We sell bench equipment by catalogue to schools, university labs and small workshops, and want to add a desktop five-axis robot arm.
Customers will learn robotics on it, and use it to pick, place and sort small parts.

1. We expect to sell 100 a year. The factory cost must stay under €2,500, with no large outlay before the first sale.
2. The tool tip must reach at least 700 mm from the shoulder axis. We need at least 320° of travel at the base, 240° at the shoulder and at the elbow, 200° in wrist pitch, 320° in wrist turn and 270° in tool roll.
3. It must carry 1 kg at the tool tip, at full reach, through a working day. With light loads the five arm axes must reach 70°/s.
4. It must return to a taught point within 0.1 mm.
5. One person carries it between rooms, so 7 kg at most. The feet must stay inside a 450 mm circle. It may be screwed to the bench for heavy work.
6. It runs from the supply that we stock: 36 V, 4 A, with a 5.5 × 2.5 mm barrel plug. It may draw 100 W. Customers connect by RJ45 network cable or USB A.
7. It comes with a vacuum cup that lifts parts of 250 g. Cup and vacuum line have M5 threads, as customers own such fittings. It must switch their 5 V, 0.2 A valve.
8. There must be a power switch for the motors on the arm, and an input for a classroom stop button. The button must halt the arm within 1.5 s, with its load held up.
9. It works indoors, in dry rooms of up to 35 °C. Fingers must be kept off belts and gears. Our service desk must reach the electronics with a screwdriver.

**Design reasoning**

**What one kilogram does to the arm**

1. The links are 339 and 308 mm. The cup's lip lies 159 mm to the side of the wrist's turning axis and 60 mm along it, so it can swing 170 mm beyond the pitch axis. Reach is 339 + 308 + 170 = 817 mm.

2. At that reach 1 kg puts 9.81 × 0.817 = 8.0 N m on the shoulder. I estimate 4 N m more for the arm itself, so about 12 N m. The elbow gets 9.81 × 0.478 = 4.7 N m from the load, and about 6 N m in all. These two cases size the drives.

**Keeping weight off the reach**

3. The five arm motors sit at or near the shoulder. The elbow's motor and gear weigh 0.46 kg. At the elbow they would add 0.46 × 9.81 × 0.339 = 1.5 N m to the shoulder; 92 mm behind it they take off 0.4 N m. The two wrist motors, 0.56 kg, would add 3.6 N m if they sat at the wrist.

4. The forearm runs beside the upper arm, not in line with it. Its covers lie inboard of the upper arm's, so the elbow can swing 135° each way. This also brings the tool back toward the plane of the base axis.

5. Square carbon tubes, 25 and 19 mm with 1.5 mm walls, carry the links, and nylon pieces are bonded to their ends. An all-nylon arm would be cheaper. But the load puts at least 9.81 × 0.555 = 5.4 N m on the 177 mm of free upper tube, which would bend the same section in nylon (1.7 GPa) by 5400 × 177² / (2 × 1700 × 13,030) = 3.8 mm.

**Three strong joints from one drive**

6. Base, shoulder and elbow share one drive: a 0.46 N m stepper with a 52:1 strain wave gear. Peak torque is 0.46 × 52 × 0.7 = 16.7 N m at a crawl; the gear is rated at 7 N m. Planetary gearheads are cheaper, but their backlash at 817 mm would be hard to control out.

| Joint | Needs | Rated / peak |
|---|---|---|
| Base | 2.7 N m to bring 1 kg to 70°/s in 0.3 s, plus the arm | 7 / 16.7 N m |
| Shoulder | about 12 N m | 7 / 16.7 N m |
| Elbow | about 6 N m | 6.3 / 12 N m |
| Wrist, each motion | about 1.8 N m alone, 2.4 N m for both | 2.4 / 3.5 N m |

7. The shoulder is over its gear's rating at full reach. A larger gear and motor would cure that, at more cost and mass; a balance spring would get in the way of 270° of travel. The shoulder needs a gear rated for at least 15 N m, a quarter above the estimate, and its motor a day's test for heat.

8. In base and shoulder the motor is the axle of its joint. Two 50 × 65 × 7 bearings sit 60 mm apart, one on the adapter and one on the end cap. At the base, 12 N m loads each with 200 N; they are rated at 6.1 kN.

9. The adapter between motor and gear is aluminium. Its six posts carry 16.7 / 0.0085 / 6 = 327 N each on 10 mm², or 33 MPa in shear. Nylon of 48 MPa tensile strength would fail.

10. A 9 mm HTD 5M belt drives the elbow 1:1 on 49 teeth. At 6 N m it pulls 6 / 0.039 = 154 N of its 162 N. That margin rests on an estimated weight: the forearm must be weighed, and the belt widened if the elbow needs over 6.3 N m.

**A wrist driven from the shoulder**

11. Two motors drive a bevel differential. Turning one way together they pitch the wrist; turning against each other they turn the tool. With one motor per axis, the pitch motor would hold 1.8 N m alone. Here the worst pose, with the tool out sideways, gives 9.81 × 0.219 = 2.15 N m for both motions, or 2.4 with the tool's weight. The more heavily loaded side carries half of that, 1.2 N m. The mitre gears are rated for just that, so they must grow if the tool proves heavier than estimated.

12. Belts reduce 108/16 × 44/22 = 13.5:1, which avoids two more strain wave gears. The forearm belts pull 1.2 / 0.021 = 57 N of 120, and those on the upper arm 0.6 / 0.0344 = 17 N of 26.

**Knowing where the tool is**

13. One full motor step is 0.9 / 52 = 0.017°, or 0.25 mm at 817 mm, and belts and nylon give way as well. So every arm joint has a slotted disc and an optical read head behind its gearing. The base disc has 200 slots, so each must be divided into about 260 steps to resolve 0.1 mm. Printed discs suit the cost limit and fit round the large hollow joints.

14. Long and short slots follow a coded sequence, so that a short move can home a joint.

**Leads, heat and stops**

15. The base motor turns with the turret, and no internal lead crosses the base joint. One sleeve loops from turret to upper arm. Three 2 mm wrist leads pass through the elbow spindle; together they need 4.3 mm, and the liner has 4.5.

16. The controller lies on the upper arm under screwed covers, with a 60 mm fan. Slots let air to the base and elbow motors. Bearings have shields only, which is enough for dry rooms.

17. The motor switch cuts the drivers' supply. The stop input asks for a controlled halt, and a timer on the board blocks the step pulses after 1.2 s at the latest. The motors stay powered and hold the load.

**Making a hundred a year**

- There are 55 different nylon pieces. Moulds at €4,000 each would cost €220,000, or €440 an arm over five years. They are sintered in PA12, which allows hollow and undercut shapes and needs no tools.
- Sintered bores aren't accurate enough for bearings. Those seats are machined to 0.06 or 0.1 mm of interference, and seats that share an axis are cut in one set-up where a tool can reach.
- Adapters, drive caps, sleeves, tool spindle and cup holder are machined from aluminium; legs are sawn box tube; the two long spindles are ground stainless tube.
- Motors, gear sets, bearings, belts, carbon tubes, processor module, fan and roll servo are bought.

**Putting it together**

1. Bond legs and feet to the hub. Build the three drive units.
2. Fit the first drive in the column, clamp the column in the hub, and press the main pivot onto the drive.
3. Bond the arm on a jig that holds its axes parallel. Put the elbow pulley, its spacers and the hub bearings into the fork. Fit the shoulder and elbow drives with their caps, the wrist motors and the elbow belt.
4. Build the forearm with its differential, shim the gears, and slide its hub into the elbow. Bond the elbow pulley through its glue holes, then lay and tension the wrist belts.
5. Fit the controller and covers, set the arm on the pivot, and calibrate.

For service, the covers over the electronics come off with small screws. Changing the elbow belt is a workshop job, as the shoulder drive and the bonded forearm hub both pass through its loop.

**Check against the brief**

1. Cost: not costed. Sintering, steppers, printed code discs and wrist belts serve it, and no moulds are needed.
2. Reach: met, 817 mm for 700. Travel: met at base (365° for 320°), elbow (270° for 240°), pitch (240° for 200°) and roll (300° for 270°). Shoulder: met, some 242° for 240°; the joint allows 270°, but on a flat bench the elbow touches down about 121° from upright. The shoulder axis stands 220 mm high, as half of 339 and the elbow's radius of 44 make 214; at 170 mm only some 223° would be left. Wrist turn: met, 360° for 320°, up to 90° of pitch either way, as the tool's cradle stays 60 − 14 = 46 mm out along the turning axis and the wrist's ball reaches 33. Beyond that the forearm cuts it short. Travel is limited in software, without hard stops.
3. 1 kg all day at full reach: missed. The shoulder can hold it within its peak, but within its rating only to about 450 mm, by estimate. 70°/s with light loads: to be tested.
4. 0.1 mm: missed when the load changes after teaching, otherwise to be tested. With 1 kg held out sideways the wrist may sag by almost 4 mm, by estimate, and its encoders don't see all of that. A point taught empty is thus missed under load. This stays open: the wrist's carrier and body must be made stiffer, or the buyer asked whether each point may be taught with its load on; we have no answer yet. A day's test must show what the nylon's creep adds. Homing relies on slots from 0.6 mm, which is at the limit of sintering: sample discs must be read before release, and etched ones fitted if they fail.
5. Mass: 6.1 of 7 kg as drawn; not shown with the brakes and the larger gear, which must fit into the last 0.9 kg. Feet: met, inside 440 mm for 450. Bench screws: met, a 5.5 mm hole in each foot. At full load and reach about 12 N m tip the arm forward. Some 3 kg of arm and drive lie 0.1 m beside the base axis and raise this to √(12² + 3²) = 12.4 N m. The feet resist 7.1 × 9.81 × 0.199 = 13.9 N m. Legs 25 mm shorter would resist only 7.1 × 9.81 × 0.177 = 12.3 N m and rely on bench screws, which get forgotten. Stopping 1 kg from 70°/s in 0.3 s adds 3.3 × 0.618 = 2 N m at the feet's edge, over the 1.5 N m left. The firmware must therefore slow heavy loads, and a tip test must set the load and speed allowed without screws.
6. Sockets: met, a 5.5 × 2.5 mm jack, RJ45 and USB A. Supply: 36 V × 4 A gives 144 W. The 100 W draw isn't shown: it must be summed with all motors loaded, and tested.
7. Vacuum: met; the 16 mm cup pulls 7 N, and 250 g weighs 2.5 N. A 1 kg part needs a larger cup. M5 threads: met, at the cup and the holder's side port. Valve output: met, 5 V, 0.2 A.
8. Motor switch: met, but there are no brakes, so the arm sinks without power. The shoulder, elbow and wrist motors need spring-applied brakes on their outboard ends, as there is no room behind them, and the shoulder and elbow drives then need deeper caps; the shoulder's brake must hold at least 1.5 × 12 / 52 = 0.35 N m. Stop input within 1.5 s: to be tested, with the firmware.
9. Warm rooms: to be tested. Belts are covered: met. Gears: met. Caps close the outer ends of the shoulder and elbow drives, where the wave generators would turn in the open. The base drive opens downward, 1 mm above the bench. The caps lie under the screws of the circular splines and are of aluminium, as nylon would creep there and slacken the screws. The back of the wrist's cover is closed, as a hole there would let a finger reach the bevel gears. Access to the electronics: met, by six cross-head screws.

The model that follows has neither the brakes nor the larger shoulder gear yet. Both hold up its release, as do the wrist's sag under load and a new sum of mass, cost and power.

design.py (build123d, millimetres) builds the pieces and their assembly, and ends with product, the parts list, where each made piece names the folder of its shop programs. Its other words: bodies: what moves as one, the first standing still; joins: how the copies of a body hold; joints: a tree, each at 0 in the pose drawn; couples: gears, screws, belts and cables; cables: drawn only; order: each copy with the way it comes from, and how far; show: about six seconds of the product at work; yearly: how many are made in a year; spec: the ratings, loads, sizes and flows of such a product; drives: what moves each axis; tools: tool points with their payload. Part 1 of 5:

FILE: design.py
"""A five-axis desktop arm: printed nylon joints on carbon tubes, three strain wave drives and a belt-driven differential wrist."""

import math
from collections import namedtuple

from build123d import *


# ---------------------------------------------------------------- axes
# In the frame of each link x lies across it, y along it, and z is the distance outboard of the base axis.
SHOULDER_HEIGHT, UPPER_ARM, FOREARM, WRIST_LINK, TOOL_FACE = 220, 339, 308, 60, 83
TAIL = 92  # the elbow drive lies this far behind the shoulder, as a counterweight
DIFFERENTIAL = -21  # plane of the wrist's turning axis
BASE_POSE, SHOULDER_POSE, ELBOW_POSE, PITCH_POSE, TURN_POSE = 14, 20, -87, 119, -32
BASE_RANGE, SHOULDER_RANGE, ELBOW_RANGE, PITCH_RANGE, TURN_RANGE, ROLL_RANGE = 365, 270, 270, 240, 360, 300
WALL, PLAY, LEAD_IN, SMALL_LEAD_IN = 2, 0.3, 0.5, 0.3  # wall of the covers, play of a bonded or slipped fit, chamfers at a fit's mouth
PRESS = 0.06  # interference of a bearing or spigot in or on nylon, whose seats are machined; shoulders hold each bearing both ways
LARGE_PRESS = 0.1  # of outer rings from 42 up; warm nylon grows away from them, so they are also bonded with wicking retaining compound
BOND = 0.03  # play of a machined bore that centres a piece on its shaft and is bonded there
SMALL_PILOT, LARGE_PILOT = 1.7, 2.3  # for thread-forming screws 2.2 and 2.9
NUTS = {2: (4, 1.6), 3: (5.5, 2.4), 4: (7, 3.2), 5: (8, 4.7), 8: (13, 4)}  # across flats, height

# ---------------------------------------------------------------- bearings: bore, outside, width
MAIN_BEARING, DRUM_BEARING, HUB_BEARING = (50, 65, 7), (60, 78, 10), (30, 42, 7)
SLEEVE_BEARING, SPINDLE_BEARING = (12, 21, 5), (8, 12, 3.5)
SEAT_FLOOR, FLOOR_BORE = 1.2, 10.8  # the ring of floor under the outer ring of a spindle bearing

# ---------------------------------------------------------------- drive unit, along its shaft from the motor's face
MOTOR_SIDE, MOTOR_CORNER, MOTOR_HOLES, MOTOR_PILOT = 42.3, 4.5, 31, 22  # NEMA 17 face
GEAR_MOTOR_LENGTH, GEAR_MOTOR_SHAFT, WRIST_MOTOR_LENGTH, WRIST_MOTOR_SHAFT = 48, 39, 40, 24
GEAR_RATIO = 52
SPLINE_D, SPLINE_WIDTH, SPLINE_CIRCLE, SPLINE_TEETH_D, SPLINE_TURN = 50, 6, 44, 35.6, 6  # size 14 strain wave set
CUP_BOSS, CUP_BORE, CUP_CIRCLE, CUP_ROOM, GENERATOR_BORE, MOTOR_SHAFT, MOTOR_FLAT = 23, 11, 17, 37.4, 7.8, 5, 2
CENTRING = 0.02  # play of the machined fits that put motor, flexspline and wave generator on one axis
POST_D, POST_ROOM, POST_TOP, PILOT_DEPTH, SHAFT_HOLE = 4.2, 1.5, 13.2, 2.5, 6  # the posts stand free in the flexspline's holes of 4.5
BOLT_HOLE, BOLT_HEAD_HOLE, MOTOR_SCREW_HOLE = 2.2, 4.2, 3.3
COUPLER_HOLE = 2.4  # ISO 273 medium for M2, so that the spigot alone centres the wave generator
FRONT_SEAT, ADAPTER_TOP, CUP_FLOOR, CAP_SEAT, SPLINE_SEAT, REAR_SEAT, SPIGOT_END = 1, 8, 10.5, 13.5, 29, -59, -80
BOLT_SEAT, NUT_SEAT, COUPLER_END, COUPLER_SEAT, COUPLER_TOP, COUPLER_CIRCLE, SET_SCREW_AT = 5.5, 15.5, 22, 32, 39.8, 11.6, 36.6
RING_LAND, SPIGOT, SPIGOT_CORNER, SPIGOT_HOLES = 54.5, 34, 3, 21  # shoulder for a main bearing's inner ring; square of the end cap
BASE_MOTOR_FACE, ARM_MOTOR_FACE = 45, 122
DRIVE_CAP = 1.5  # the plate of a drive's cap, under the screws of its circular spline

# ---------------------------------------------------------------- foot and turret
LEGS, FOOT_REACH, FOOT_SIDE, FOOT_HEIGHT, FOOT_HOLE, FOOT_EDGE, SOLE = 6, 218, 40, 28, 5.5, 1.5, 1
LEG_WIDTH, LEG_HEIGHT, LEG_WALL, LEG_LEVEL, LEG_START, LEG_END = 25, 15, 2, 10.5, 39, 212
HUB_D, HUB_TOP, HUB_FLOOR, COLLAR_D, COLUMN_FOOT_D = 120, 21, 8, 74, 70
CLAMP_D, CLAMP_LOW, CLAMP_HIGH, CLAMP_SCREW_AT, CLAMP_LUG, CLAMP_TURN = 82, 33, 57, 46, 8, 150
COLUMN_D, COLUMN_TOP, RIB_TOP, STRIP, STRIP_LOW, STRIP_TURN = 77, 104, 94, (2.5, 7, 28), 66, -9
COLUMN_VENT, COLUMN_VENT_SPAN, COLUMN_VENT_TURNS = 4, (61, 91), [panel + step for panel in (81, 141) for step in (-12, 0, 12)]
SKIRT_LUG, SKIRT_LUG_TURN = (2, 13, 4.5), -28  # on the hem of the skirt: proud, wide, high
TOWER_HOLES, TOWER_HOLE_LEVEL, TOWER_BEAD, TOWER_BEAD_LOW = (-32, 8), 241.5, -12, 215
SKIRT_D, SKIRT_LOW, SKIRT_HIGH, TOWER_D, TOWER_LOW, TOWER_TOP, PIVOT_WALL = 96, 101, 135, 72, 148, 246, 8
LID_SCREWS, BUNDLE_EXIT, BUNDLE_HOLE = [(-22, -22), (22, 22)], (11, -13), 20.4
TOWER_WALL, SKIRT_WALL, LID_SCREW_SEAT, COLLAR_WALL, COLLAR_LENGTH, TIE_WIDTH = 3, 1.5, 247.4, 1.6, 7, 3.6
TIE_POST, FORE_TIE, ARM_TIE = 4, (-5, 19.2, 14), (0, 289.7, 136.4)  # the wrist's leads are tied to a half-round post on each side of the elbow
LINER_D, LINER_BORE, LINER_LIP = 5.4, 4.5, 0.5  # smooth, greased nylon tubes keep the leads off the steel of the spindles that turn round them
MOTOR_LEAD, DATA_LEAD, SIGNAL_LEAD, LAMP_LEAD, SLEEVE, IN_SLEEVE = 3, 3, 2, 1, 20, (-6.5, -2.2, 2.2, 6.5)  # the leads lie in a row in the sleeve

# ---------------------------------------------------------------- code discs: slots, radius of the light beams, middle plane
# The two slits of a head lie a quarter more or less than a whole number of slots apart, which puts their signals in quadrature.
SLIT_SPACING = 5
BASE_CODE, SHOULDER_CODE, ELBOW_CODE, PITCH_CODE, TURN_CODE = (
    (slots, round(SLIT_SPACING / 2 / math.tan(math.pi * apart / slots), 1), plane)
    for slots, apart, plane in ((200, 3.75, 106.25), (180, 2.75, 51.75), (157, 3.75, 74), (115, 3.25, 14.25), (100, 3.75, 39.75)))
DISC_WEB, DISC_RIM, DISC_PILOT, SLIT_WIDTH, SLOT_SHARE, SLOT_LENGTHS = 1.5, 2.2, 1.2, 0.6, 0.48, (0.6, 2.6)  # a slot takes that share of its pitch; the beam is 1 to 1.4 long at the disc
HEAD_FRONT, HEAD_BACK, HEAD_WIDTH, HEAD_LOW, HEAD_HIGH, HEAD_GAP, HEAD_TRIM = -3, 14, 18, -7, 4, 3, 0.5  # a head slides in and out until the short slots pass most light; calibration takes up the phase
HEAD_PILOT = 7  # depth of the pilots of its screws
HEAD_BEAMS, HEAD_SCREWS, OPTO_BOARD = [(0, -2.6), (0, 2.6)], [(10.5, -5.5), (10.5, 5.5)], 1
LAMP_SEAT, LAMP_WIRES, LAMP_PITCH = -4, [(7, -4.8), (7, 4.8)], 1.4  # the wires reach the board on both sides of the encoder's plug, which is 5 wide
TRIMMERS, TRIMMER_HOLE = [(0.3, -6.2), (0.3, 6.2)], 4
BASE_HEAD_TURN, SHOULDER_HEAD_TURN, BASE_DISC_CIRCLE, SHOULDER_DISC_CIRCLE = 110, 11, 70.8, 74

# ---------------------------------------------------------------- belts
Belt = namedtuple("Belt", "name pitch width land back groove depth")  # land and back from the pitch line; radius and depth of a pulley's groove
GT2, GT3 = Belt("GT2", 2, 6, 0.254, 0.376, 0.6, 0.78), Belt("3GT", 3, 6, 0.381, 0.889, 1.1, 1.15)  # for the wrist: along the upper arm, and along the forearm
HTD5 = Belt("HTD 5M", 5, 9, 0.572, 1.168, 1.7, 2.16)  # for the elbow
PULLEY_FACE = GT2.width + 1
ELBOW_TEETH, MOTOR_TEETH, TRANSFER_TEETH, SMALL_TEETH, WRIST_TEETH = 49, 16, 108, 22, 44
ELBOW_BELT, INNER_BELT, OUTER_BELT, NEAR_BELT, FAR_BELT = 94.7, 120.5, 129, 29, 20.5  # middle planes
WRIST_MOTOR_AT, WRIST_MOTOR_FACE, WING_PLATE = (64, -48), 112, 4
IDLER_D, IDLER_TEETH, IDLER_WIDTH, IDLER_STROKE, WASHER = 12, 20, 8.5, 2.5, 0.5
GUIDE_IDLER, TENSION_IDLER = (48.5, -32.5), (-33.5, -30.8)
FORE_IDLER_D, FORE_IDLERS, FORE_SLOTS = 16, [(10, 34), (12, 20)], [(6.5, 15.5), (9, 15)]  # near and far belt: each slot takes up 3 mm of its belt's length
FORE_EAR, FORE_NUT_SEAT = NEAR_BELT + IDLER_WIDTH / 2 + WASHER, 36.5  # both idlers hang under an ear of the elbow hub
YOKE_WIDTH, YOKE_ARM, YOKE_THROAT, YOKE_HEEL, YOKE_PAD, YOKE_TONGUE = 7.2, 2.75, 10, 6.5, 0.4, 2  # the far idler's yoke; throat and heel from its axle
JACK_LEVEL, JACK_LUG, JACK_SCREW = 31.5, 6, 10
JACK_FACE = FORE_SLOTS[1][1] + YOKE_HEEL + PLAY
ROLLER_D, ROLLER_WIDTH, ROLLER_CHEEK, ELBOW_IDLER_TEETH, ELBOW_IDLER_AT = 19, 12, 3.3, 16, 252
ELBOW_ROLLER, ROLLER_STROKE, ROLLER_SLOT_TURN, CLEVIS_SIDE = (-31.6, 285), 4.4, 120, -41  # the slot takes up 5 mm of the belt's length

# ---------------------------------------------------------------- upper arm
DRUM_D, DRUM_FLANGE_D, TAIL_BACK, TAIL_FRONT, DRUM_SEAT = 70.5, 82, 71.5, 88, 101
RETAINER, RETAINER_CIRCLE, RETAINER_TURN, GUSSET = 2, 53, 20, 4
PILOT_POST, PILOT_POST_D, PILOT_LIP = (-14, -5.5), 59.2, 0.8  # four posts on the tail centre the elbow drive by the flange of its adapter
DRUM_WINDOW, DRUM_WINDOW_SPAN, TAIL_VENT, TAIL_SLOTS = 12, (91, 107), 28, (-10, -5, 0, 5, 10)  # air for the shoulder and elbow motors
DISC_D, DISC_BACK, BAND_BACK, BAND_FRONT = 86, 144.5, 128, 143
ARM_TUBE, ARM_TUBE_WALL, ARM_TUBE_PLANE, ARM_TUBE_START, ARM_TUBE_END = 25, 1.5, 100, 42, 288
SOCKET_WIDTH, SOCKET_BACK, SOCKET_FRONT, ROOT_SOCKET_END, ELBOW_SOCKET = 44, 82, 117, 85, (262, 297.5)
SHELL_START, SHELL_SEAMS, SHELL_END, SHELL_BACK, SHELL_RIM, TUB_BACK = 30, (136, 228), 300, 80, 133, 69.5
SHELL_SCREWS = [(-18, 78), (18, 129), (-18, 143), (18, 221), (-18, 235), (18, 235)]
ELBOW_SHELL_SCREWS, FORK_ROOT = [(-18, 272), (18, 272)], 284
TUB_SCREWS, TAIL_SCREWS = [(s * u, v) for u, v in ((26, -44), (15, -64)) for s in (-1, 1)], [(-27, -103), (27, -103)]
TUB_SCREW_SINK = 0.8  # their heads pass the bracket of the shoulder's read head by 2 mm
TUB_D, TAIL_D, TUB_SEAM, WING_TIP, WING_TOP, WING_LOW, WING_FACE = 120, 111, 103, 90.5, -24, -72, 164
COVER_START, COVER_SEAM, COVER_FACE, WEDGE_FACE, TONGUE_LEVEL, TONGUES = 43, 157, 151, 154.5, 127, (58, 146, 170, 285, 306)
HUB_SCREWS = [(s * u, v) for u, v in ((21, 35), (39, 16), (39, -16), (25, -34)) for s in (-1, 1)]
LINE_WIDTH, LINE_DEPTH, COVER_LINE, WING_PANEL = 0.8, 0.5, 272, [(-39, 42), (-45, 24), (-56, 26)]  # panel lines
FACE_LINE, COVER_NIB = [(29.5, 209), (26, 162)], (-35, 40.5, 7, 3)  # a panel line under the vent; the nib below the fan: place, width, length
UPPER_SCREW_SEAT, LOWER_SCREW_SEAT, HUB_LOBE_TOP = 151.8, 160.2, 148
FAN_AT, FAN_SIDE, FAN_DEPTH, FAN_HOLES, FAN_BOX, FAN_BOX_FACE, FAN_SCREW_SEAT = (0, 78), 60, 10, 50, 67, 167, 146.5
VENT = [(-8, 274), (7, 213), (32, 213), (29, 274)]
JACK_AT, SWITCH_AT, PORTS = (-21, 257), (-22.5, 221), [(-22, 242), (-25.5, 200), (-27, 180)]
NETWORK_AT, NETWORK_LEVEL, NETWORK_BODY = 118, 143.5, (13.5, 15, 21)  # the network socket in the rear wall of the fan cover
RJ45, USB_A = (11.7, 6.6, 14), (4.5, 12, 9)  # the plugs' noses, to IEC 60603-7 and USB 2.0: wide, high, and how deep they go in
ELBOW_D, CAP_FACE, CAP_SHOULDER, CAP_SCREW_AT, BUNDLE_ENTRY, ENCODER_ENTRY = 88, 160, 142, (0, 299), (28, 94), (27, 284)
BOARD_WIDTH, BOARD_START, BOARD_END, BOARD_LEVEL, BOARD_THICKNESS = 58, 62, 266, 120, 1.6
BOARD_SCREWS = [(s * 18, v) for v in (78, *SHELL_SEAMS) for s in (-1, 1)]
MODULE_SIZE, MODULE_AT, MODULE_STACK = (57, 101.6), (0, 213), 8  # MicroZed
MODULE_RJ45, MODULE_USB, MODULE_MOUTHS = 11, -4.5, 8.3  # its network and USB sockets: across it, and above its underside
BERGSTAK, BERGSTAK_HEIGHT = (5.6, 45.8), 3.7  # its two receptacles: Bergstak, 100 pins at 0.8 mm
MOTOR_PLUGS = [(21, 67), (7, 67), (-7, 67), (-21, 67), (0, 78)]  # base, shoulder, elbow and the two wrist motors
ENCODER_PLUGS = [(21.5, 145), (21.5, 153), (15.5, BOARD_END), (4.5, BOARD_END), (-6.5, BOARD_END)]  # base, shoulder, elbow, pitch, turn
SERVO_PLUG, FAN_PLUG, SUPPLY_PLUG, STOP_PLUG, REMOTE_PLUG = (-16.5, BOARD_END), (-10.4, 78), (-21, 151), (-20.5, 159), (2.3, 153)
MODULE_SOCKETS = [(-24, 196), (24, 196)]
MODULE_SCREWS = [(MODULE_AT[0] + s * 25, MODULE_AT[1] + t * 47) for s in (-1, 1) for t in (-1, 1)]

# ---------------------------------------------------------------- elbow and forearm
HUB_INNER_SEAT, HUB_OUTER_SEAT, HUB_END, HUB_COLLAR, HUB_KEYS, HUB_CAP_CIRCLE, FORK_D = 77, 103, 110, 70, 6, 25.5, 53
SLEEVE_SEATS, ELBOW_SLEEVE, ELBOW_SPINDLE = (42, 105), (30.5, 119), (13, 140)
ELBOW_PULLEY, PULLEY_SPACER, SPACER_D, GLUE_HOLE, GLUE_HOLE_AT = (86.5, 100.5), 3.5, 33.8, 2.5, 31
SLEEVE_D, SLEEVE_BORE, SLEEVE_BELLY, SLEEVE_FLAT, SPINDLE_D, SPINDLE_BORE, SPINDLE_FLAT = 12, 9, 14, 5.3, 8, 5.5, 3.6
FORE_TUBE, FORE_TUBE_WALL, FORE_TUBE_PLANE, FORE_TUBE_START, FORE_TUBE_END, FORE_SOCKET_BACK, FORE_SOCKET_END = 19, 1.5, 47, 40, 260, 34.5, 84
FORE_DEPTH, FORE_FAR, FORE_NEAR, FORE_RIM, FORE_FACE, FORE_START, FORE_END, ROOT_D = 50, 8, 62, 55, 30, 60, 267, 76
FORE_SIDE_LINE, FORE_CROSS_LINE, LID_BEVEL = 26, 220, 2.4
ROOT_SCREWS, FORE_SCREWS, LID_TONGUES, LID_TONGUE_LEVEL = [(-28, -8), (28, -8)], [(-6, 67), (0, 253)], (90, 235), 50

# ---------------------------------------------------------------- wrist and tool
BALL_D, BALL_PLANE, BALL_RIM, BALL_WALL, BALL_PEG, BALL_SCREW = 66, 21, 12.7, 1.6, (-23.5, -32), (23.5, -32)
BALL_NECK = [(FORE_END - FOREARM + PLAY, 23.8, 31, 10.5), (-4, 30.2, 30.2, 17.7)]  # octagons: place, half width, half depth, bevel
CHEEK_FACE, TRUNNION_SEAT, WRIST_SLEEVE, WRIST_SPINDLE, NEAR_SEAT = 4.5, 5.7, (-9, 19), (-47, 39.5), 36
BEVEL_MODULE, BEVEL_TEETH, BEVEL_PRESSURE, BEVEL_FILLET, BEVEL_TOE, BEVEL_BACK = 3, 13, 25, 0.9, 0.55, 21
BEVEL_D, BEVEL_DEDENDUM, BORE_RELIEF = 40, 1.2, 1.5  # the heels are trimmed to that diameter and to the back face, as in any differential
# Both meshes are run in, and set to this backlash with DIN 988 shims behind the two gears of 12 mm bore. The encoders lie behind it, so the controller takes it up.
BEVEL_BACKLASH, SHIM, SHIM_D = 0.2, 0.5, 18
BAND_D, BAND_FLAT, BAND_NEAR, BAND_FAR, BAND_SCREWS = 72, 26.5, 4, -40, [(-8, 12), (8, 12)]
BAND_NECK, BAND_NOTCH, DOME_DEPTH, DOME_INSET, TURN_LEAD_HOLE, TURN_LEAD_BORE = 20, 16, 18, 12, (18, 15), 3.4
WEB_REACH, WEB_DEPTH, WEB_FACE, GEAR_ROOM = 12, 30, 26, BEVEL_D + 1.6  # the carrier's webs: behind the pitch axis, down the neck's wall, and out to each side
WRIST_SLEEVE_BORE = 9.4  # drilled, so that the loaded spindle stays clear of it
WICK_HOLE, WICK_LEVEL, WICK_SLANT = 2, 17, 20  # for the epoxy of the wrist sleeve's pulley
WRIST_NOSE = DIFFERENTIAL + BEVEL_BACK + 2 * SLEEVE_BEARING[2]  # the sleeve's pulley bears on its bearings here
NECK_TOP, TOOL_SPINDLE, TOOL_SPINDLE_BORE, TOOL_HEAD, TOOL_HEAD_D, TOOL_SQUARE, TOOL_HUB = 37, (12, 54), 8, 38, 18, 14, 41
PINCH_AT, PINCH_LEVEL, PINCH_HOLE, PINCH_GRIP, PINCH_SLIT = -8.9, 45, 3.2, 14, 1.5  # the bolt of the tool's clamp
STEM_WIDTH, STEM_DEPTH, CRADLE = 25, 22, (77, 94)
SERVO, HORN_OFFSET, HORN_HEIGHT, SERVO_SCREWS = (24, 36, 27), 9, 3, [(-8, -15.5), (8, 15.5)]
HOLDER_D, HOLDER_LENGTH, HOLDER_CHAMFER, HOLDER_PORT_AT, HOLDER_PORT_TURN, CUP_D, CUP_HEIGHT = 26, 25, 2, 13, -45, 16, 21
HOLDER_CIRCLE, HOLDER_SCREW_SEAT, HOLDER_FLOOR, HOLDER_THREAD = 19, 9.5, 10, 7

CUT, KEEP = Mode.SUBTRACT, Mode.INTERSECT
MIDDLE = [(0, 0)]


# ================================================================ features that many pieces share
def around(d, count, start=0, centre=(0, 0)):
    """Places on a circle."""
    turns = [math.radians(start + 360 * k / count) for k in range(count)]
    return [(centre[0] + d / 2 * math.cos(t), centre[1] + d / 2 * math.sin(t)) for t in turns]


def square(side, centre=(0, 0)):
    """Places at the corners of a square."""
    return [(centre[0] + s * side / 2, centre[1] + t * side / 2) for s in (-1, 1) for t in (-1, 1)]


def mirrored(half):
    """A closed outline from its right half."""
    return half + [(-x, y) for x, y in half[::-1] if x]


def boss(d, low, high, at=MIDDLE, mode=Mode.ADD):
    with Locations(*[(x, y, (low + high) / 2) for x, y in at]):
        Cylinder(d / 2, abs(high - low), mode=mode)


def bore(d, low, high, at=MIDDLE):
    boss(d, low, high, at, CUT)


def block(x0, x1, y0, y1, z0, z1, mode=Mode.ADD):
    with Locations(((x0 + x1) / 2, (y0 + y1) / 2, (z0 + z1) / 2)):
        Box(abs(x1 - x0), abs(y1 - y0), abs(z1 - z0), mode=mode)


def outline(points, plane=Plane.XY, radius=0):
    """A sketch through corners; a third number chamfers its corner."""
    corners = []
    for k, point in enumerate(points):
        here = Vector(point[:2])
        beside = (points[k - 1], points[(k + 1) % len(points)])
        corners += [here + (Vector(p[:2]) - here).normalized() * point[2] for p in beside] if len(point) > 2 else [here]
    if sum(a.X * b.Y - b.X * a.Y for a, b in zip(corners, corners[1:] + corners[:1])) < 0:
        corners.reverse()
    with BuildSketch(plane) as sketch:
        Polygon(*corners, align=None)
        if radius:
            fillet(sketch.vertices(), radius)
    return sketch.sketch


def prism(sketch, low, high, mode=Mode.ADD):
    extrude(sketch.moved(Location((0, 0, low))), amount=high - low, dir=(0, 0, 1), mode=mode)


def turned(profile, at=(0, 0), mode=Mode.ADD):
    """Revolves (radius, height) corners about an upright axis."""
    revolve(outline(profile, Plane.XZ).moved(Location((*at, 0))), Axis((*at, 0), (0, 0, 1)), mode=mode)


def seat(d, floor, mouth, at=(0, 0)):
    """A bore with a lead-in at its mouth."""
    bore(d, floor, mouth, [at])
    with Locations(Location((*at, mouth), (180 * (mouth < floor), 0, 0))):
        Cone(d / 2, d / 2 + LEAD_IN, LEAD_IN, align=(Align.CENTER, Align.CENTER, Align.MAX), mode=CUT)


def housing_bore(size):
    """The diameter of a nylon seat round a bearing."""
    return size[1] - (LARGE_PRESS if size[1] >= HUB_BEARING[1] else PRESS)


def bearing_seat(size, floor, mouth, at=(0, 0)):
    seat(housing_bore(size), floor, mouth, at)


def journal(size):
    """The radius of a nylon seat in a bearing's bore."""
    return (size[0] + PRESS) / 2


def pocket(width, height, floor, mouth, corner=0, radius=0):
    """A rectangular socket with a lead-in at its mouth, as a body to subtract; its corners may be chamfered or round."""
    way = math.copysign(LEAD_IN, mouth - floor)
    with BuildPart() as room:
        for z, more in ((floor, 0), (mouth - way, 0), (mouth, LEAD_IN)):
            with BuildSketch(Plane.XY.offset(z)) as section:
                Rectangle(width + 2 * more, height + 2 * more)
                if corner:
                    chamfer(section.vertices(), corner)
                if radius:
                    fillet(section.vertices(), radius + more)
        loft(ruled=True)
    return room.part


def flatted(d, flat):
    """The section of a shaft with a flat toward +x."""
    with BuildSketch() as section:
        Circle(d / 2)
        with Locations((flat + d / 2, 0)):
            Rectangle(d, d, mode=CUT)
    return section.sketch


def squared(d, flat):
    """The section of a shaft with four flats, and a corner toward +x."""
    with BuildSketch() as section:
        Circle(d / 2)
        Rectangle(2 * flat, 2 * flat, rotation=45, mode=KEEP)
    return section.sketch


def flatted_bore(d, flat, floor, mouth, section=flatted, gap=PLAY / 3):
    """Slips on a shaft of that section, with a lead-in at its mouth."""
    inside, flared = (section(d + 2 * more, flat + more) for more in (gap, gap + SMALL_LEAD_IN))
    prism(inside, *sorted((floor, mouth)), CUT)
    loft([inside.moved(Location((0, 0, mouth - math.copysign(SMALL_LEAD_IN, mouth - floor)))), flared.moved(Location((0, 0, mouth)))], mode=CUT)


def hexagon(flats):
    with BuildSketch() as section:
        RegularPolygon(flats / 2, 6, major_radius=False)
    return section.sketch


def hub_keys(low, high, play=0, mode=Mode.ADD):
    """The keys between the elbow hub and what it carries."""
    with PolarLocations(0, HUB_KEYS, 30):
        block(HUB_BEARING[0] / 2 - 2 - play, HUB_BEARING[0] / 2 + 1, -2 - play, 2 + play, low, high, mode)


def pitch_radius(teeth, belt=GT2):
    return teeth * belt.pitch / (2 * math.pi)


def toothed_rim(teeth, plane, belt=GT2):
    """The teeth of a pulley, a millimetre wider than its belt."""
    tip, half = pitch_radius(teeth, belt) - belt.land, (belt.width + 1) / 2
    with BuildSketch() as rim:
        Circle(tip)
        with PolarLocations(tip - belt.depth + belt.groove, teeth):
            Circle(belt.groove, mode=CUT)
    prism(rim.sketch, plane - half, plane + half)


def flange(teeth, plane, side, belt=GT2):
    face = plane + side * (belt.width + 1) / 2
    boss(2 * (pitch_radius(teeth, belt) + 1.3), face, face + side)


def slotted_hole(at, d, stroke, low, high, turn=0):
    with BuildSketch() as slot:
        with Locations(at):
            SlotOverall(d + 2 * stroke, d, rotation=turn)
    prism(slot.sketch, low, high, CUT)


def nut_channel(at, d, stroke, low, high, turn=0):
    """Lets the nut of an idler slide, and keeps it from turning."""
    flats = NUTS[d][0] + PLAY
    with Locations(Location((*at, 0), (0, 0, turn))):
        block(-stroke - 0.6 * flats, stroke + 0.6 * flats, -flats / 2, flats / 2, low, high, CUT)


def slot_lengths(slots):
    """A short slot crops the beam, and passes two thirds of a long one's light. They follow a shift register's sequence:
    any ten in a row tell where the joint stands, which homes it"""
    bits = [1] + [0] * 7
    while len(bits) < slots:
        bits.append(sum(bits[-tap] for tap in (8, 6, 5, 4)) % 2)
    return [SLOT_LENGTHS[bit] for bit in bits]


def slotted_web(code, bore_d):
    """The web of a code disc with its ring of slots."""
    slots, radius, plane = code
    width = round(SLOT_SHARE * 2 * math.pi * radius / slots, 1)
    openings = [Wire.make_rect(length, width).moved(place) for length, place in zip(slot_lengths(slots), PolarLocations(radius, slots))]
    web = Face(Wire.make_circle(radius + DISC_RIM), [Wire.make_circle(bore_d / 2), *openings])
    prism(web, plane - DISC_WEB / 2, plane + DISC_WEB / 2)


def head_place(code, turn, flipped, centre=(0, 0)):
    """Where a read head sits on its disc: x outward, z toward its board."""
    return Location((*centre, code[2]), (0, 0, turn)) * Location((code[1], 0, 0), (180 * flipped, 0, 0))


def head_seat(place, slide=0):
    """Room for a read head, and the pilots of its screws."""
    with Locations(place):
        block(HEAD_FRONT - HEAD_TRIM, HEAD_BACK + HEAD_TRIM + slide, -HEAD_WIDTH / 2 - PLAY, HEAD_WIDTH / 2 + PLAY, HEAD_LOW, HEAD_HIGH + 6.5, CUT)
        bore(SMALL_PILOT, HEAD_LOW - HEAD_PILOT - 1, HEAD_LOW, HEAD_SCREWS)


def spline_seat(face, at=(0, 0)):
    """The inside of a housing round a drive unit: relief beyond the front bearing, room for the cup, holes for the inserts of the circular spline."""
    bore(60, face + ADAPTER_TOP - 1, face + 13, [at])
    bore(CUP_ROOM, face, face + SPLINE_SEAT + 1, [at])
    bore(4, face + SPLINE_SEAT - 7.5, face + SPLINE_SEAT, around(SPLINE_CIRCLE, 6, SPLINE_TURN, at))


FOOT = Location((0, 0, 0), (0, 0, BASE_POSE))
PIVOT = Location((0, 0, SHOULDER_HEIGHT), (90, 0, 0))
ARM = PIVOT * Location((0, 0, 0), (0, 0, SHOULDER_POSE))
ELBOW = ARM * Location((0, UPPER_ARM, 0))
FORE = ELBOW * Location((0, 0, 0), (0, 0, ELBOW_POSE))
FORE_TIP = FORE * Location((0, FOREARM, 0))
WRIST = FORE_TIP * Location((0, 0, 0), (0, 0, PITCH_POSE))
TO_NECK = Location((0, 0, DIFFERENTIAL), (-90, 0, 0))
NECK = WRIST * TO_NECK
TOOL = NECK * Location((0, 0, 0), (0, 0, TURN_POSE))
TO_SERVO = Location((TOOL_FACE, 0, WRIST_LINK), (0, 90, 0))
SERVO_SEAT = TOOL * TO_SERVO
HORN = SERVO_SEAT * Location((0, HORN_OFFSET, SERVO[2] + HORN_HEIGHT))
TO_BASE_DRIVE = Location((0, 0, BASE_MOTOR_FACE), (180, 0, 0))
TAIL_AT, ELBOW_AT, HOLDER_SCREWS = (0, -TAIL), (0, UPPER_ARM), around(HOLDER_CIRCLE, 2, HOLDER_PORT_TURN + 90)
BASE_HEAD = head_place(BASE_CODE, BASE_HEAD_TURN, False)
SHOULDER_HEAD = PIVOT * head_place(SHOULDER_CODE, SHOULDER_HEAD_TURN, True)
ELBOW_HEAD = head_place(ELBOW_CODE, -90, True, ELBOW_AT)
PITCH_HEAD = head_place(PITCH_CODE, -90, True)
TURN_HEAD = head_place(TURN_CODE, 0, False)


# ================================================================ standard parts
def make_cap_screw(d, length):
    head, key = {2: (3.8, 1.5), 3: (5.5, 2.5), 4: (7, 3)}[d]
    with BuildPart() as screw:
        turned([(0, -length), (d / 2, -length, 0.12 * d), (d / 2, 0), (head / 2, 0), (head / 2, d, 0.1 * d), (0, d)])
        prism(hexagon(key), 0.45 * d, d, CUT)
    return screw.part


def make_button_screw(d, length):
    head, high = 0.95 * d, 0.55 * d
    with BuildPart() as screw:
        turned([(0, -length), (d / 2, -length, 0.12 * d), (d / 2, 0), (head, 0), (head, 0.15 * high), (0.9 * head, 0.4 * high), (0.7 * head, 0.75 * high), (0.44 * head, high), (0, high)])
        prism(hexagon({3: 2, 5: 3}[d]), 0.36 * high, high, CUT)
    return screw.part


def make_tapping_screw(d, length):
    head, high = 1.9 * d, 0.83 * d
    with BuildPart() as screw:
        turned([(0, -length), (0.1 * d, -length), (d / 2, 0.8 * d - length), (d / 2, 0), (head / 2, 0), (head / 2, high, 0.33 * d), (0, high)])
        with PolarLocations(0, 2, angular_range=180):
            block(-d / 2, d / 2, -d / 10, d / 10, high / 2, high, CUT)
    return screw.part


def make_set_screw(length):
    with BuildPart() as screw:
        turned([(0, -length), (1.5, -length, 0.36), (1.5, 0), (0, 0)])
        prism(hexagon(1.5), -1.5, 0, CUT)
    return screw.part


def make_nut(d):
    flats, high = NUTS[d]
    with BuildPart() as nut:
        prism(hexagon(flats), 0, high)
        bore(d, 0, high)
    return nut.part


def make_lock_nut(d):
    (flats, high), top = NUTS[d], {3: 4, 4: 5, 5: 6.2}[d]
    with BuildPart() as nut:
        prism(hexagon(flats), 0, high)
        turned([(0, high), (0.47 * flats, high), (0.47 * flats, top, 0.07 * flats), (0, top)])
        bore(d, 0, top)
    return nut.part


def make_insert(d, length):
    with BuildPart() as insert:
        boss(d + 1, -length, 0)
        bore(d, -length, 0)
    return insert.part


def make_washer():
    with BuildPart() as washer:
        boss(7, 0, WASHER)
        bore(3.2, 0, WASHER)
    return washer.part


def make_bush(d, outside, length):
    """A shim, a round spacer or a liner."""
    with BuildPart() as bush:
        boss(outside, 0, length)
        bore(d, 0, length)
    return bush.part


def liner_length(spindle):
    return spindle[1] - spindle[0] + 2 * LINER_LIP


def make_sole():
    with BuildPart() as sole:
        with BuildSketch():
            RectangleRounded(FOOT_SIDE, FOOT_SIDE, FOOT_EDGE)
            Circle(FOOT_HOLE / 2, mode=CUT)
        extrude(amount=SOLE)
    return sole.part


def make_spacer():
    with BuildPart() as spacer:
        prism(hexagon(5.5), 0, MODULE_STACK)
        bore(3, 0, MODULE_STACK)
    return spacer.part


def make_inner_ring(size):
    d, outside, width = size
    lip = d / 2 + 0.16 * (outside - d)
    with BuildPart() as ring:
        turned([(d / 2, 0, 0.2), (lip, 0), (lip, width), (d / 2, width, 0.2)])
    return ring.part


def make_outer_ring(size):
    """The outer ring with its shields, which stand back from its faces."""
    d, outside, width = size
    lip, race = d / 2 + 0.16 * (outside - d) + 0.05, outside / 2 - 0.14 * (outside - d)
    with BuildPart() as ring:
        turned([(lip, 0.3), (race, 0.3), (race, 0), (outside / 2, 0, 0.2), (outside / 2, width, 0.2), (race, width), (race, width - 0.3), (lip, width - 0.3)])
    return ring.part


def make_motor_case(length):
    with BuildPart() as case:
        block(-MOTOR_SIDE / 2, MOTOR_SIDE / 2, -MOTOR_SIDE / 2, MOTOR_SIDE / 2, -length, 0)
        chamfer(case.edges().filter_by(Axis.Z), MOTOR_CORNER)
        boss(MOTOR_PILOT, 0, 2)
        bore(5.1, -7, 2)
        bore(3, -4.5, 0, square(MOTOR_HOLES))
    return case.part


def make_motor_shaft(length, flat_from):
    with BuildPart() as shaft:
        turned([(0, -7), (MOTOR_SHAFT / 2, -7), (MOTOR_SHAFT / 2, length, 0.3), (0, length)])
        block(MOTOR_FLAT, 3, -3, 3, flat_from, length, CUT)
    return shaft.part


def make_circular_spline():
    with BuildPart() as ring:  # the fine teeth of the bought set are drawn as smooth faces
        turned([(SPLINE_TEETH_D / 2 + 0.02, 0), (SPLINE_D / 2, 0, 0.4), (SPLINE_D / 2, SPLINE_WIDTH, 0.4), (SPLINE_TEETH_D / 2 + 0.02, SPLINE_WIDTH, 0.4)])
        bore(3.5, 0, SPLINE_WIDTH, around(SPLINE_CIRCLE, 6))
        bore(3, 0, SPLINE_WIDTH, around(SPLINE_CIRCLE, 2, 90))
    return ring.part


def make_flexspline():
    r, hub, rim = SPLINE_TEETH_D / 2 - 0.1, CUP_BOSS / 2, SPLINE_SEAT + SPLINE_WIDTH
    with BuildPart() as cup:
        turned([(CUP_BORE / 2, CUP_FLOOR), (hub, CUP_FLOOR), (hub, CUP_FLOOR + 0.2), (r - 0.2, CUP_FLOOR + 0.2, 1.5), (r - 0.2, SPLINE_SEAT - 0.5), (r, SPLINE_SEAT), (r, rim),
                (r - 0.7, rim), (r - 0.7, CUP_FLOOR + 0.7, 1.2), (hub, CUP_FLOOR + 0.7), (hub, CAP_SEAT), (CUP_BORE / 2, CAP_SEAT)])
        bore(4.5, CUP_FLOOR, CAP_SEAT, around(CUP_CIRCLE, 6))
    return cup.part


def make_wave_generator():
    race, balls, top = SPLINE_TEETH_D / 2 - 0.85, 14.6, SPLINE_SEAT + SPLINE_WIDTH - 0.3
    with BuildPart() as plug:  # its ellipse of a few tenths isn't drawn
        turned([(GENERATOR_BORE / 2, SPLINE_SEAT - 1), (9, SPLINE_SEAT - 1), (10, SPLINE_SEAT), (race, SPLINE_SEAT), (race, top), (balls + 1.1, top), (balls + 1.1, top - 2.6), (balls - 1.1, top - 2.6),
                (balls - 1.1, top), (8.2, top, 0.4), (8.2, COUPLER_SEAT), (GENERATOR_BORE / 2, COUPLER_SEAT)])
        with Locations((0, 0, top - 1.5)), PolarLocations(balls, 23):
            Sphere(1.25)
        bore(2, SPLINE_SEAT - 1, COUPLER_SEAT, around(COUPLER_CIRCLE, 2, 90))
    return plug.part


def make_motor_pulley():
    """GT2, 16 teeth, about the middle of its teeth, with the hub below."""
    with BuildPart() as pulley:
        toothed_rim(MOTOR_TEETH, 0)
        boss(13, PULLEY_FACE / 2, PULLEY_FACE / 2 + 1)
        boss(13, -PULLEY_FACE / 2 - 7, -PULLEY_FACE / 2)
        bore(5, -11, 5)
        with PolarLocations(0, 2, angular_range=180), Locations(Location((0, 0, -7.5), (0, 90, 0))):
            bore(3, 0, 7)
    return pulley.part


def make_idler_wheel(teeth=0, d=IDLER_D):
    """Smooth for the back of a wrist belt, or toothed."""
    half = IDLER_WIDTH / 2 - 0.25
    with BuildPart() as wheel:
        if teeth:
            toothed_rim(teeth, 0)
        else:
            boss(d, -PULLEY_FACE / 2, PULLEY_FACE / 2)
        for side in (-1, 1):
            boss(d + 3, side * PULLEY_FACE / 2, side * half)
        bore(5.3, -half, half)
    return wheel.part


def make_roller_wheel(teeth=0):
    """Smooth for the back of the elbow belt, or toothed."""
    half = (HTD5.width + 1) / 2
    with BuildPart() as wheel:
        if teeth:
            toothed_rim(teeth, 0, HTD5)
        else:
            boss(ROLLER_D, -half, half)
        bore(10.1, -half, half)
    return wheel.part


def make_idler_core(d, outside, width):
    with BuildPart() as core:
        boss(outside, -width / 2, width / 2)
        bore(d + 0.05, -width / 2, width / 2)
    return core.part


def belt_runs(wheels, out):
    """The straight runs of a belt, out from its pitch line. Wheels are (x, y, radius), anticlockwise; an idler on its back has a negative radius."""
    runs = []
    for (x0, y0, r0), (x1, y1, r1) in zip(wheels, wheels[1:] + wheels[:1]):
        turn = math.atan2(y1 - y0, x1 - x0) - math.acos((r0 - r1) / math.hypot(x1 - x0, y1 - y0))
        outward = Vector(math.cos(turn), math.sin(turn))
        runs.append((Vector(x0, y0) + outward * (r0 + out), Vector(x1, y1) + outward * (r1 + out)))
    return runs


def belt_line(wheels, out):
    runs = belt_runs(wheels, out)
    with BuildLine() as line:
        for (a, b), (c, _) in zip(runs, runs[1:] + runs[:1]):
            Line(a, b)
            TangentArc(b, c, tangent=b - a)
    return line.wire()


def make_belt(wheels, kind=GT2):
    with BuildPart() as belt:  # the cord layer, which lies on the tips of the pulleys
        prism(Face(belt_line(wheels, kind.back), [belt_line(wheels, -kind.land)]), -kind.width / 2, kind.width / 2)
    return belt.part


ELBOW_RADIUS, ELBOW_IDLER_RADIUS = pitch_radius(ELBOW_TEETH, HTD5), pitch_radius(ELBOW_IDLER_TEETH, HTD5)
ELBOW_IDLER = (ELBOW_IDLER_RADIUS - ELBOW_RADIUS, ELBOW_IDLER_AT)  # it keeps the long run straight, clear of the shoulder drum
ELBOW_LOOP = [(*TAIL_AT, ELBOW_RADIUS), (*ELBOW_AT, ELBOW_RADIUS), (*ELBOW_ROLLER, -ROLLER_D / 2 - HTD5.back), (*ELBOW_IDLER, ELBOW_IDLER_RADIUS)]
MOTOR_LOOP = [(*WRIST_MOTOR_AT, pitch_radius(MOTOR_TEETH)), (*GUIDE_IDLER, -IDLER_D / 2 - GT2.back), (*ELBOW_AT, pitch_radius(TRANSFER_TEETH)), (*TENSION_IDLER, pitch_radius(IDLER_TEETH))]
FORE_LOOPS = [[(0, 0, pitch_radius(SMALL_TEETH, GT3)), (*at, -FORE_IDLER_D / 2 - GT3.back), (0, FOREARM, pitch_radius(WRIST_TEETH, GT3))] for at in FORE_IDLERS]


def make_carbon_tube(side, wall, length):
    with BuildPart() as tube:
        with BuildSketch():
            RectangleRounded(side, side, 1.5)
            Rectangle(side - 2 * wall, side - 2 * wall, mode=CUT)
        extrude(amount=length)
    return tube.part


def make_carbon_strip():
    with BuildPart() as strip:
        block(-STRIP[0], 0, -STRIP[1] / 2, STRIP[1] / 2, 0, STRIP[2])
    return strip.part


def make_cable_tie(r):
    with BuildPart() as tie:
        boss(2 * r + 2.4, -TIE_WIDTH / 2, TIE_WIDTH / 2)
        block(-r - 4.5, -r, -3, 3, -2.8, 2.8)
        bore(2 * r, -3, 3)
    return tie.part


def make_grommet():
    """A rubber plug with a hole for each lead of the loop, slit so that they can be laid in."""
    with BuildPart() as grommet:
        boss(BUNDLE_HOLE, 0, COLLAR_LENGTH)
        for x, d, side in zip(IN_SLEEVE, (SIGNAL_LEAD, MOTOR_LEAD, MOTOR_LEAD, SIGNAL_LEAD), (1, -1, 1, -1)):
            bore(d, 0, COLLAR_LENGTH, [(x, 0)])
            block(x - 0.1, x + 0.1, 0, side * BUNDLE_HOLE, 0, COLLAR_LENGTH, CUT)
    return grommet.part


def make_lamp():
    with BuildPart() as lamp:
        block(-1.5, 4.2, -2.2, 2.2, -1.5, 0)
        turned([(0, 0), (0.75, 0), (0.75, 0.8, 0.4), (0, 0.8)])
    return lamp.part


def make_fan_frame():
    with BuildPart() as frame:
        with BuildSketch():
            RectangleRounded(FAN_SIDE, FAN_SIDE, 4)
            Circle(FAN_SIDE / 2 - 1.5, mode=CUT)
        extrude(amount=FAN_DEPTH)
        boss(26, 0, 2)
        with PolarLocations(0, 3, 90):
            block(12, FAN_SIDE / 2 - 1, -1.8, 1.8, 0, 2)
        bore(4.3, 0, FAN_DEPTH, square(FAN_HOLES))
    return frame.part


def make_fan_rotor():
    with BuildPart() as rotor:
        turned([(0, 2), (4, 2), (4, 2.4), (13, 2.4), (13, FAN_DEPTH - 0.5, 1), (0, FAN_DEPTH - 0.5)])
        with Locations((0, 0, 6)), PolarLocations(19.5, 7):
            Box(16, 11, 0.8, rotation=(30, 0, 0))
    return rotor.part


def module_mouth(x):
    """On the edge of the module, with z out of a socket."""
    return Location((x, -MODULE_SIZE[1] / 2, MODULE_MOUTHS), (90, 0, 0))


def network_mouth(face):
    """The room of an RJ45 plug, with the notch of its latch and the ledge that this catches behind."""
    wide, high, deep = RJ45[0] / 2 + 0.1, RJ45[1] / 2 + 0.1, RJ45[2]
    block(-wide, wide, -high, high, face - deep, face, CUT)
    block(-3.1, 3.1, 0, high + 1.6, face - deep, face, CUT)
    block(-3.1, 3.1, 0, high + 2.3, face - deep, face - 1.5, CUT)


def make_network_plug():
    wide, high, deep = RJ45[0] / 2, RJ45[1] / 2, RJ45[2]
    latch = [(high, -deep), (high + 2.2, -1.5), (high + 1.6, -1.5), (high + 1.6, 4), (high + 0.9, 4), (high + 0.9, -4), (high, 2.5 - deep)]
    with BuildPart() as plug:
        block(-wide, wide, -high, high, -deep, 8)
        block(-wide - 0.6, wide + 0.6, -high - 0.9, high + 0.9, 8, 20)  # boot
        extrude(outline(latch, Plane.YZ), amount=3, both=True)
    return plug.part


def make_usb_plug():
    with BuildPart() as plug:
        block(-4, 4, -8, 8, 2, 22)
        chamfer(plug.edges().filter_by(Axis.Z), 1)
        block(-USB_A[0] / 2, USB_A[0] / 2, -USB_A[1] / 2, USB_A[1] / 2, -USB_A[2], 2)
    return plug.part

def make_module():
    """The processor and FPGA module: card, network and USB sockets, chips, and the receptacles JX1 and JX2 underneath."""
    wide, long = MODULE_SIZE[0] / 2, MODULE_SIZE[1] / 2
    with BuildPart() as module:
        block(-wide, wide, -long, long, 0, 1.6)
        block(MODULE_RJ45 - 8, MODULE_RJ45 + 8, -long, 21 - long, 1.6, 15)
        block(MODULE_USB - 3.5, MODULE_USB + 3.5, -long, 19 - long, 1.6, 15)
        with Locations(module_mouth(MODULE_RJ45)):
            network_mouth(0)
        with Locations(module_mouth(MODULE_USB)):
            block((PRESS - USB_A[0]) / 2, (USB_A[0] - PRESS) / 2, -USB_A[1] / 2, USB_A[1] / 2, -USB_A[2], 0, CUT)  # its springs grip the plug
        block(-8.5, 8.5, -5, 12, 1.6, 3.2)
        for side in (-1, 1):
            block(side * 3, side * 12, 18, 32, 1.6, 2.8)
        with Locations(*[(x - MODULE_AT[0], y - MODULE_AT[1]) for x, y in MODULE_SOCKETS]):
            block(-BERGSTAK[0] / 2, BERGSTAK[0] / 2, -BERGSTAK[1] / 2, BERGSTAK[1] / 2, -BERGSTAK_HEIGHT, 0)
        bore(3.2, 0, 1.6, [(x - MODULE_AT[0], y - MODULE_AT[1]) for x, y in MODULE_SCREWS])
    return module.part


def make_jack():
    with BuildPart() as jack:
        turned([(0, -12), (3.25, -12), (3.25, -10.5), (4, -10.5), (4, 0), (5, 0), (5, 2, 0.5), (2.85, 2), (2.85, -7), (1.25, -7), (1.25, 0.5), (0, 0.5)])
    return jack.part


def barbs(half):
    """They catch behind the panel, at both ends of a snap-in part."""
    extrude(outline(mirrored([(half, -WALL - 4), (half + 0.7, -WALL)]), Plane.YZ), amount=2, both=True)


def make_port():
    with BuildPart() as port:
        block(-5, 5, -8.75, 8.75, 0, 1.5)
        block(-3.75, 3.75, -7.5, 7.5, -12, 0)
        barbs(7.5)
        block(-2.6, 2.6, -6.3, 6.3, -9, 1.5, CUT)
        block(-2, -0.2, -5.5, 5.5, -9, 0)
    return port.part


def make_network_port():
    high, wide, deep = NETWORK_BODY[0] / 2, NETWORK_BODY[1] / 2, NETWORK_BODY[2]
    with BuildPart() as port:
        block(-high - 1.25, high + 1.25, -wide - 1.5, wide + 1.5, 0, 1.5)
        block(-high, high, -wide, wide, -deep, 0)
        barbs(wide)
        with Locations(Location((0, 0, 0), (0, 0, 90))):
            network_mouth(1.5)
    return port.part


def make_switch():
    with BuildPart() as switch:
        block(-5.25, 5.25, -7.5, 7.5, 0, 1.5)
        block(-4.15, 4.15, -6.7, 6.7, -10.5, 0)
        barbs(6.7)
        for y in (0, 5):
            block(-1.4, 1.4, y - 0.25, y + 0.25, -16.5, -10.5)
        extrude(outline([(-5.5, 1.5), (5.5, 1.5), (5.5, 6), (0, 3.5), (-5.5, 3)], Plane.YZ), amount=3.5, both=True)
    return switch.part


def make_servo_case():
    wide, long, high = SERVO[0] / 2, SERVO[1] / 2, SERVO[2]
    with BuildPart() as case:
        block(-wide, wide, -long, long, 0, high)
        chamfer(case.edges().filter_by(Axis.Z), 1)
        bore(6.1, high - 4, high, [(0, HORN_OFFSET)])
        bore(2, 0, 6, SERVO_SCREWS)
        with Locations(Location((0, -long, high - 6), (90, 0, 0))):
            bore(4, -3, 0, [(-6, 0), (0, 0), (6, 0)])  # rivet holes of the case
        for side in (-1, 1):
            block(side * (wide - 0.6), side * wide, -long + 3, long - 3, high - 8, high - 7, CUT)
    return case.part


def make_servo_horn():
    with BuildPart() as horn:
        turned([(0, -HORN_HEIGHT - 4), (3, -HORN_HEIGHT - 4), (3, 0.3 - HORN_HEIGHT), (11.8, 0.3 - HORN_HEIGHT), (11.8, 0), (0, 0)])
        bore(2, -HORN_HEIGHT, 0, HOLDER_SCREWS)
    return horn.part


def make_cup_fitting():
    with BuildPart() as fitting:
        prism(hexagon(8), 0, 4)
        turned([(0, -4.5), (2.5, -4.5, 0.5), (2.5, 9), (0, 9)])
        bore(2, -4.5, 9)
    return fitting.part


def make_cup():
    with BuildPart() as cup:
        turned([(2.5, 4), (5.5, 4, 0.8), (5.5, 12), (4.5, 14), (5, 16.5), (CUP_D / 2, CUP_HEIGHT - 0.6), (CUP_D / 2, CUP_HEIGHT), (4, CUP_HEIGHT - 2), (1.3, CUP_HEIGHT - 2.4), (1.3, 9), (2.5, 9)])
    return cup.part


# ================================================================ drive unit
def make_adapter():
    """Centres the flexspline, by its spigot alone, and the front bearing on the motor's pilot, and leads the motor's heat into the gear.
    Six posts take the gear's torque; gap-filling retaining compound beds them in the flexspline's holes, wherever these lie."""
    r, spigot, posts = MAIN_BEARING[0] / 2, (CUP_BORE - CENTRING) / 2, around(CUP_CIRCLE, 6)
    with BuildPart() as adapter:
        turned([(SHAFT_HOLE / 2, 0), (RING_LAND / 2, 0), (RING_LAND / 2, FRONT_SEAT), (r, FRONT_SEAT), (r, ADAPTER_TOP, SMALL_LEAD_IN), (CUP_BOSS / 2, ADAPTER_TOP), (CUP_BOSS / 2, CUP_FLOOR),
                (spigot, CUP_FLOOR), (spigot, POST_TOP, SMALL_LEAD_IN), (SHAFT_HOLE / 2, POST_TOP)])
        bore(POST_D + 2 * POST_ROOM, CUP_FLOOR, POST_TOP, posts)
        for at in posts:
            turned([(0, CUP_FLOOR), (POST_D / 2, CUP_FLOOR), (POST_D / 2, POST_TOP, SMALL_LEAD_IN), (0, POST_TOP)], at)
        seat(MOTOR_PILOT + CENTRING, PILOT_DEPTH, 0)
        bore(BOLT_HOLE, 0, POST_TOP, posts)
        bore(BOLT_HEAD_HOLE, 0, BOLT_SEAT, posts)
        bore(MOTOR_SCREW_HOLE, 0, ADAPTER_TOP, square(MOTOR_HOLES))
    return adapter.part


def make_flexspline_cap():
    with BuildPart() as cap:
        turned([(3.5, CAP_SEAT), (12.5, CAP_SEAT, 1), (12.5, NUT_SEAT + 2, LEAD_IN), (3.5, NUT_SEAT + 2)])
        bore(2.3, CAP_SEAT, NUT_SEAT, around(CUP_CIRCLE, 6))
        with BuildSketch(Plane.XY.offset(NUT_SEAT)):
            with PolarLocations(CUP_CIRCLE / 2, 6):
                RegularPolygon(2.05, 6, major_radius=False, rotation=30)
        extrude(amount=2, mode=CUT)
    return cap.part


def make_coupler():
    """Its reamed bore and its spigot centre the wave generator on the motor's shaft. The bore ends in a D, and is bonded over its whole length,
    which takes the motor's torque with 0.7 MPa and holds it along the shaft. The set screw in its captive nut sets its height while the epoxy cures."""
    spigot = (GENERATOR_BORE - CENTRING) / 2
    with BuildPart() as coupler:
        turned([(0, COUPLER_END), (spigot, COUPLER_END, SMALL_LEAD_IN), (spigot, COUPLER_SEAT), (8.1, COUPLER_SEAT, 0.3), (8.1, COUPLER_TOP, LEAD_IN), (0, COUPLER_TOP)])
        seat(MOTOR_SHAFT + BOND, COUPLER_SEAT + 1.5, COUPLER_END)
        flatted_bore(MOTOR_SHAFT, MOTOR_FLAT, COUPLER_TOP, COUPLER_SEAT + 1.5)
        bore(COUPLER_HOLE, COUPLER_SEAT, COUPLER_TOP, around(COUPLER_CIRCLE, 2, 90))
        for side in (-1, 1):
            block(-2.1, 2.1, side * 3.7, side * 9, COUPLER_TOP - 2, COUPLER_TOP, CUT)
        block(3.2, 5.7, -2.8, 2.8, SET_SCREW_AT - 3.3, COUPLER_TOP, CUT)
        with Locations(Location((0, 0, SET_SCREW_AT), (0, 90, 0))):
            bore(3.2, 0, 9)
    return coupler.part


def make_drive_cap():
    """Keeps fingers off the wave generator. It is drawn in the frame of the circular spline, whose screws hold it;
    it is of aluminium, as nylon would creep under them"""
    face, over, mesh = SPLINE_WIDTH, COUPLER_TOP - SPLINE_SEAT + 1, SPLINE_TEETH_D / 2 + 0.5
    with BuildPart() as cap:
        turned([(mesh, face), (SPLINE_D / 2, face), (SPLINE_D / 2, face + DRIVE_CAP), (11, face + DRIVE_CAP), (11, over + 1.2, LEAD_IN), (0, over + 1.2),
                (0, over), (9.5, over), (9.5, face + 0.5), (mesh, face + 0.5)])
        bore(3.5, face, face + DRIVE_CAP, around(SPLINE_CIRCLE, 6))
    return cap.part


def make_end_cap():
    """Bonded over the back of a motor, in a jig that holds its journal in line with the adapter's; the motor so becomes the axle of its joint"""
    r, back, land = journal(MAIN_BEARING), -GEAR_MOTOR_LENGTH, REAR_SEAT + MAIN_BEARING[2]
    with BuildPart() as cap:
        turned([(0, REAR_SEAT), (r, REAR_SEAT, LEAD_IN), (r, land), (RING_LAND / 2, land), (RING_LAND / 2, land + 1), (30.5, land + 1, 1), (30.5, back + 22, 1), (0, back + 22)])
        with PolarLocations(0, 4):
            block(MOTOR_SIDE / 2 + 2.7, 31, -31, 31, back - 1, back + 22, CUT)
        prism(outline([(x, y, SPIGOT_CORNER) for x, y in around(SPIGOT * math.sqrt(2), 4, 45)]), SPIGOT_END, REAR_SEAT)
        chamfer(cap.faces().sort_by(Axis.Z)[0].edges(), LEAD_IN)
        add(pocket(MOTOR_SIDE + PLAY, MOTOR_SIDE + PLAY, back, back + 22, MOTOR_CORNER), mode=CUT)
        bore(14, SPIGOT_END, back)  # for the motor's leads, which leave its side
        block(0, 31, -3, 3, land, back + 22, CUT)
        bore(5, SPIGOT_END, SPIGOT_END + 11, square(SPIGOT_HOLES))
    return cap.part


# ================================================================ foot and turret
def leg_socket(start, end, mouth):
    with Locations(Location((0, 0, LEG_LEVEL), (0, 90, 0))):
        add(pocket(LEG_HEIGHT + PLAY, LEG_WIDTH + PLAY, start if mouth > 0 else end, end if mouth > 0 else start), mode=CUT)


def make_base_hub():
    inside = (COLUMN_FOOT_D + PLAY) / 2  # the column slips in, and the clamp closes the collar on it
    with BuildPart() as hub:
        turned([(28, 1), (HUB_D / 2, 1, 1), (HUB_D / 2, HUB_TOP, 1), (COLLAR_D / 2 + 0.6, HUB_TOP), (COLLAR_D / 2 + 0.6, CLAMP_LOW), (COLLAR_D / 2, CLAMP_LOW),
                (COLLAR_D / 2, CLAMP_HIGH - 0.5, 0.4), (inside, CLAMP_HIGH - 0.5, 0.4), (inside, HUB_FLOOR), (28, HUB_FLOOR)])
        with PolarLocations(0, LEGS):
            block(HUB_D / 2 - 2, HUB_D, -HUB_D / 4, HUB_D / 4, 0, HUB_TOP + 1, CUT)
            leg_socket(LEG_START, HUB_D / 2 - 2, 1)
        with PolarLocations(0, LEGS, 30):
            block(COLUMN_FOOT_D / 2 - 1, COLLAR_D, -1, 1, CLAMP_LOW - 6, CLAMP_HIGH, CUT)  # slits of the collar
        with PolarLocations(0, 3):
            block(28.5, COLUMN_FOOT_D / 2 + 1, -5, 5, HUB_FLOOR, HUB_FLOOR + 4)  # dogs that take the base torque
    return hub.part


def make_leg():
    with BuildPart() as leg:
        with BuildSketch(Plane.YZ.offset(LEG_START)):
            Rectangle(LEG_WIDTH, LEG_HEIGHT)
            Rectangle(LEG_WIDTH - 2 * LEG_WALL, LEG_HEIGHT - 2 * LEG_WALL, mode=CUT)
        extrude(amount=LEG_END - LEG_START)
        bore(FOOT_HOLE, -LEG_HEIGHT, LEG_HEIGHT, [(FOOT_REACH - FOOT_SIDE / 2, 0)])
    return leg.part


def make_foot():
    start, wall, middle = FOOT_REACH - FOOT_SIDE, 1.4, [(FOOT_REACH - FOOT_SIDE / 2, 0)]
    with BuildPart() as foot:
        block(start, FOOT_REACH, -FOOT_SIDE / 2, FOOT_SIDE / 2, SOLE, FOOT_HEIGHT)
        fillet(foot.edges().filter_by(Axis.Z) + foot.edges().group_by(Axis.Z)[-1], FOOT_EDGE)
        block(start + wall, FOOT_REACH - wall, wall - FOOT_SIDE / 2, FOOT_SIDE / 2 - wall, 0, FOOT_HEIGHT - wall, CUT)  # hollow underneath
        block(start, LEG_END + wall, -LEG_WIDTH / 2 - wall, LEG_WIDTH / 2 + wall, SOLE, LEG_LEVEL + LEG_HEIGHT / 2 + wall)
        boss(13, LEG_LEVEL, FOOT_HEIGHT, middle)
        leg_socket(start, LEG_END, -1)
        bore(FOOT_HOLE, 0, FOOT_HEIGHT, middle)  # for an M5 bench screw, for heavy work
        bore(10, FOOT_HEIGHT - 5.5, FOOT_HEIGHT, middle)
    return foot.part
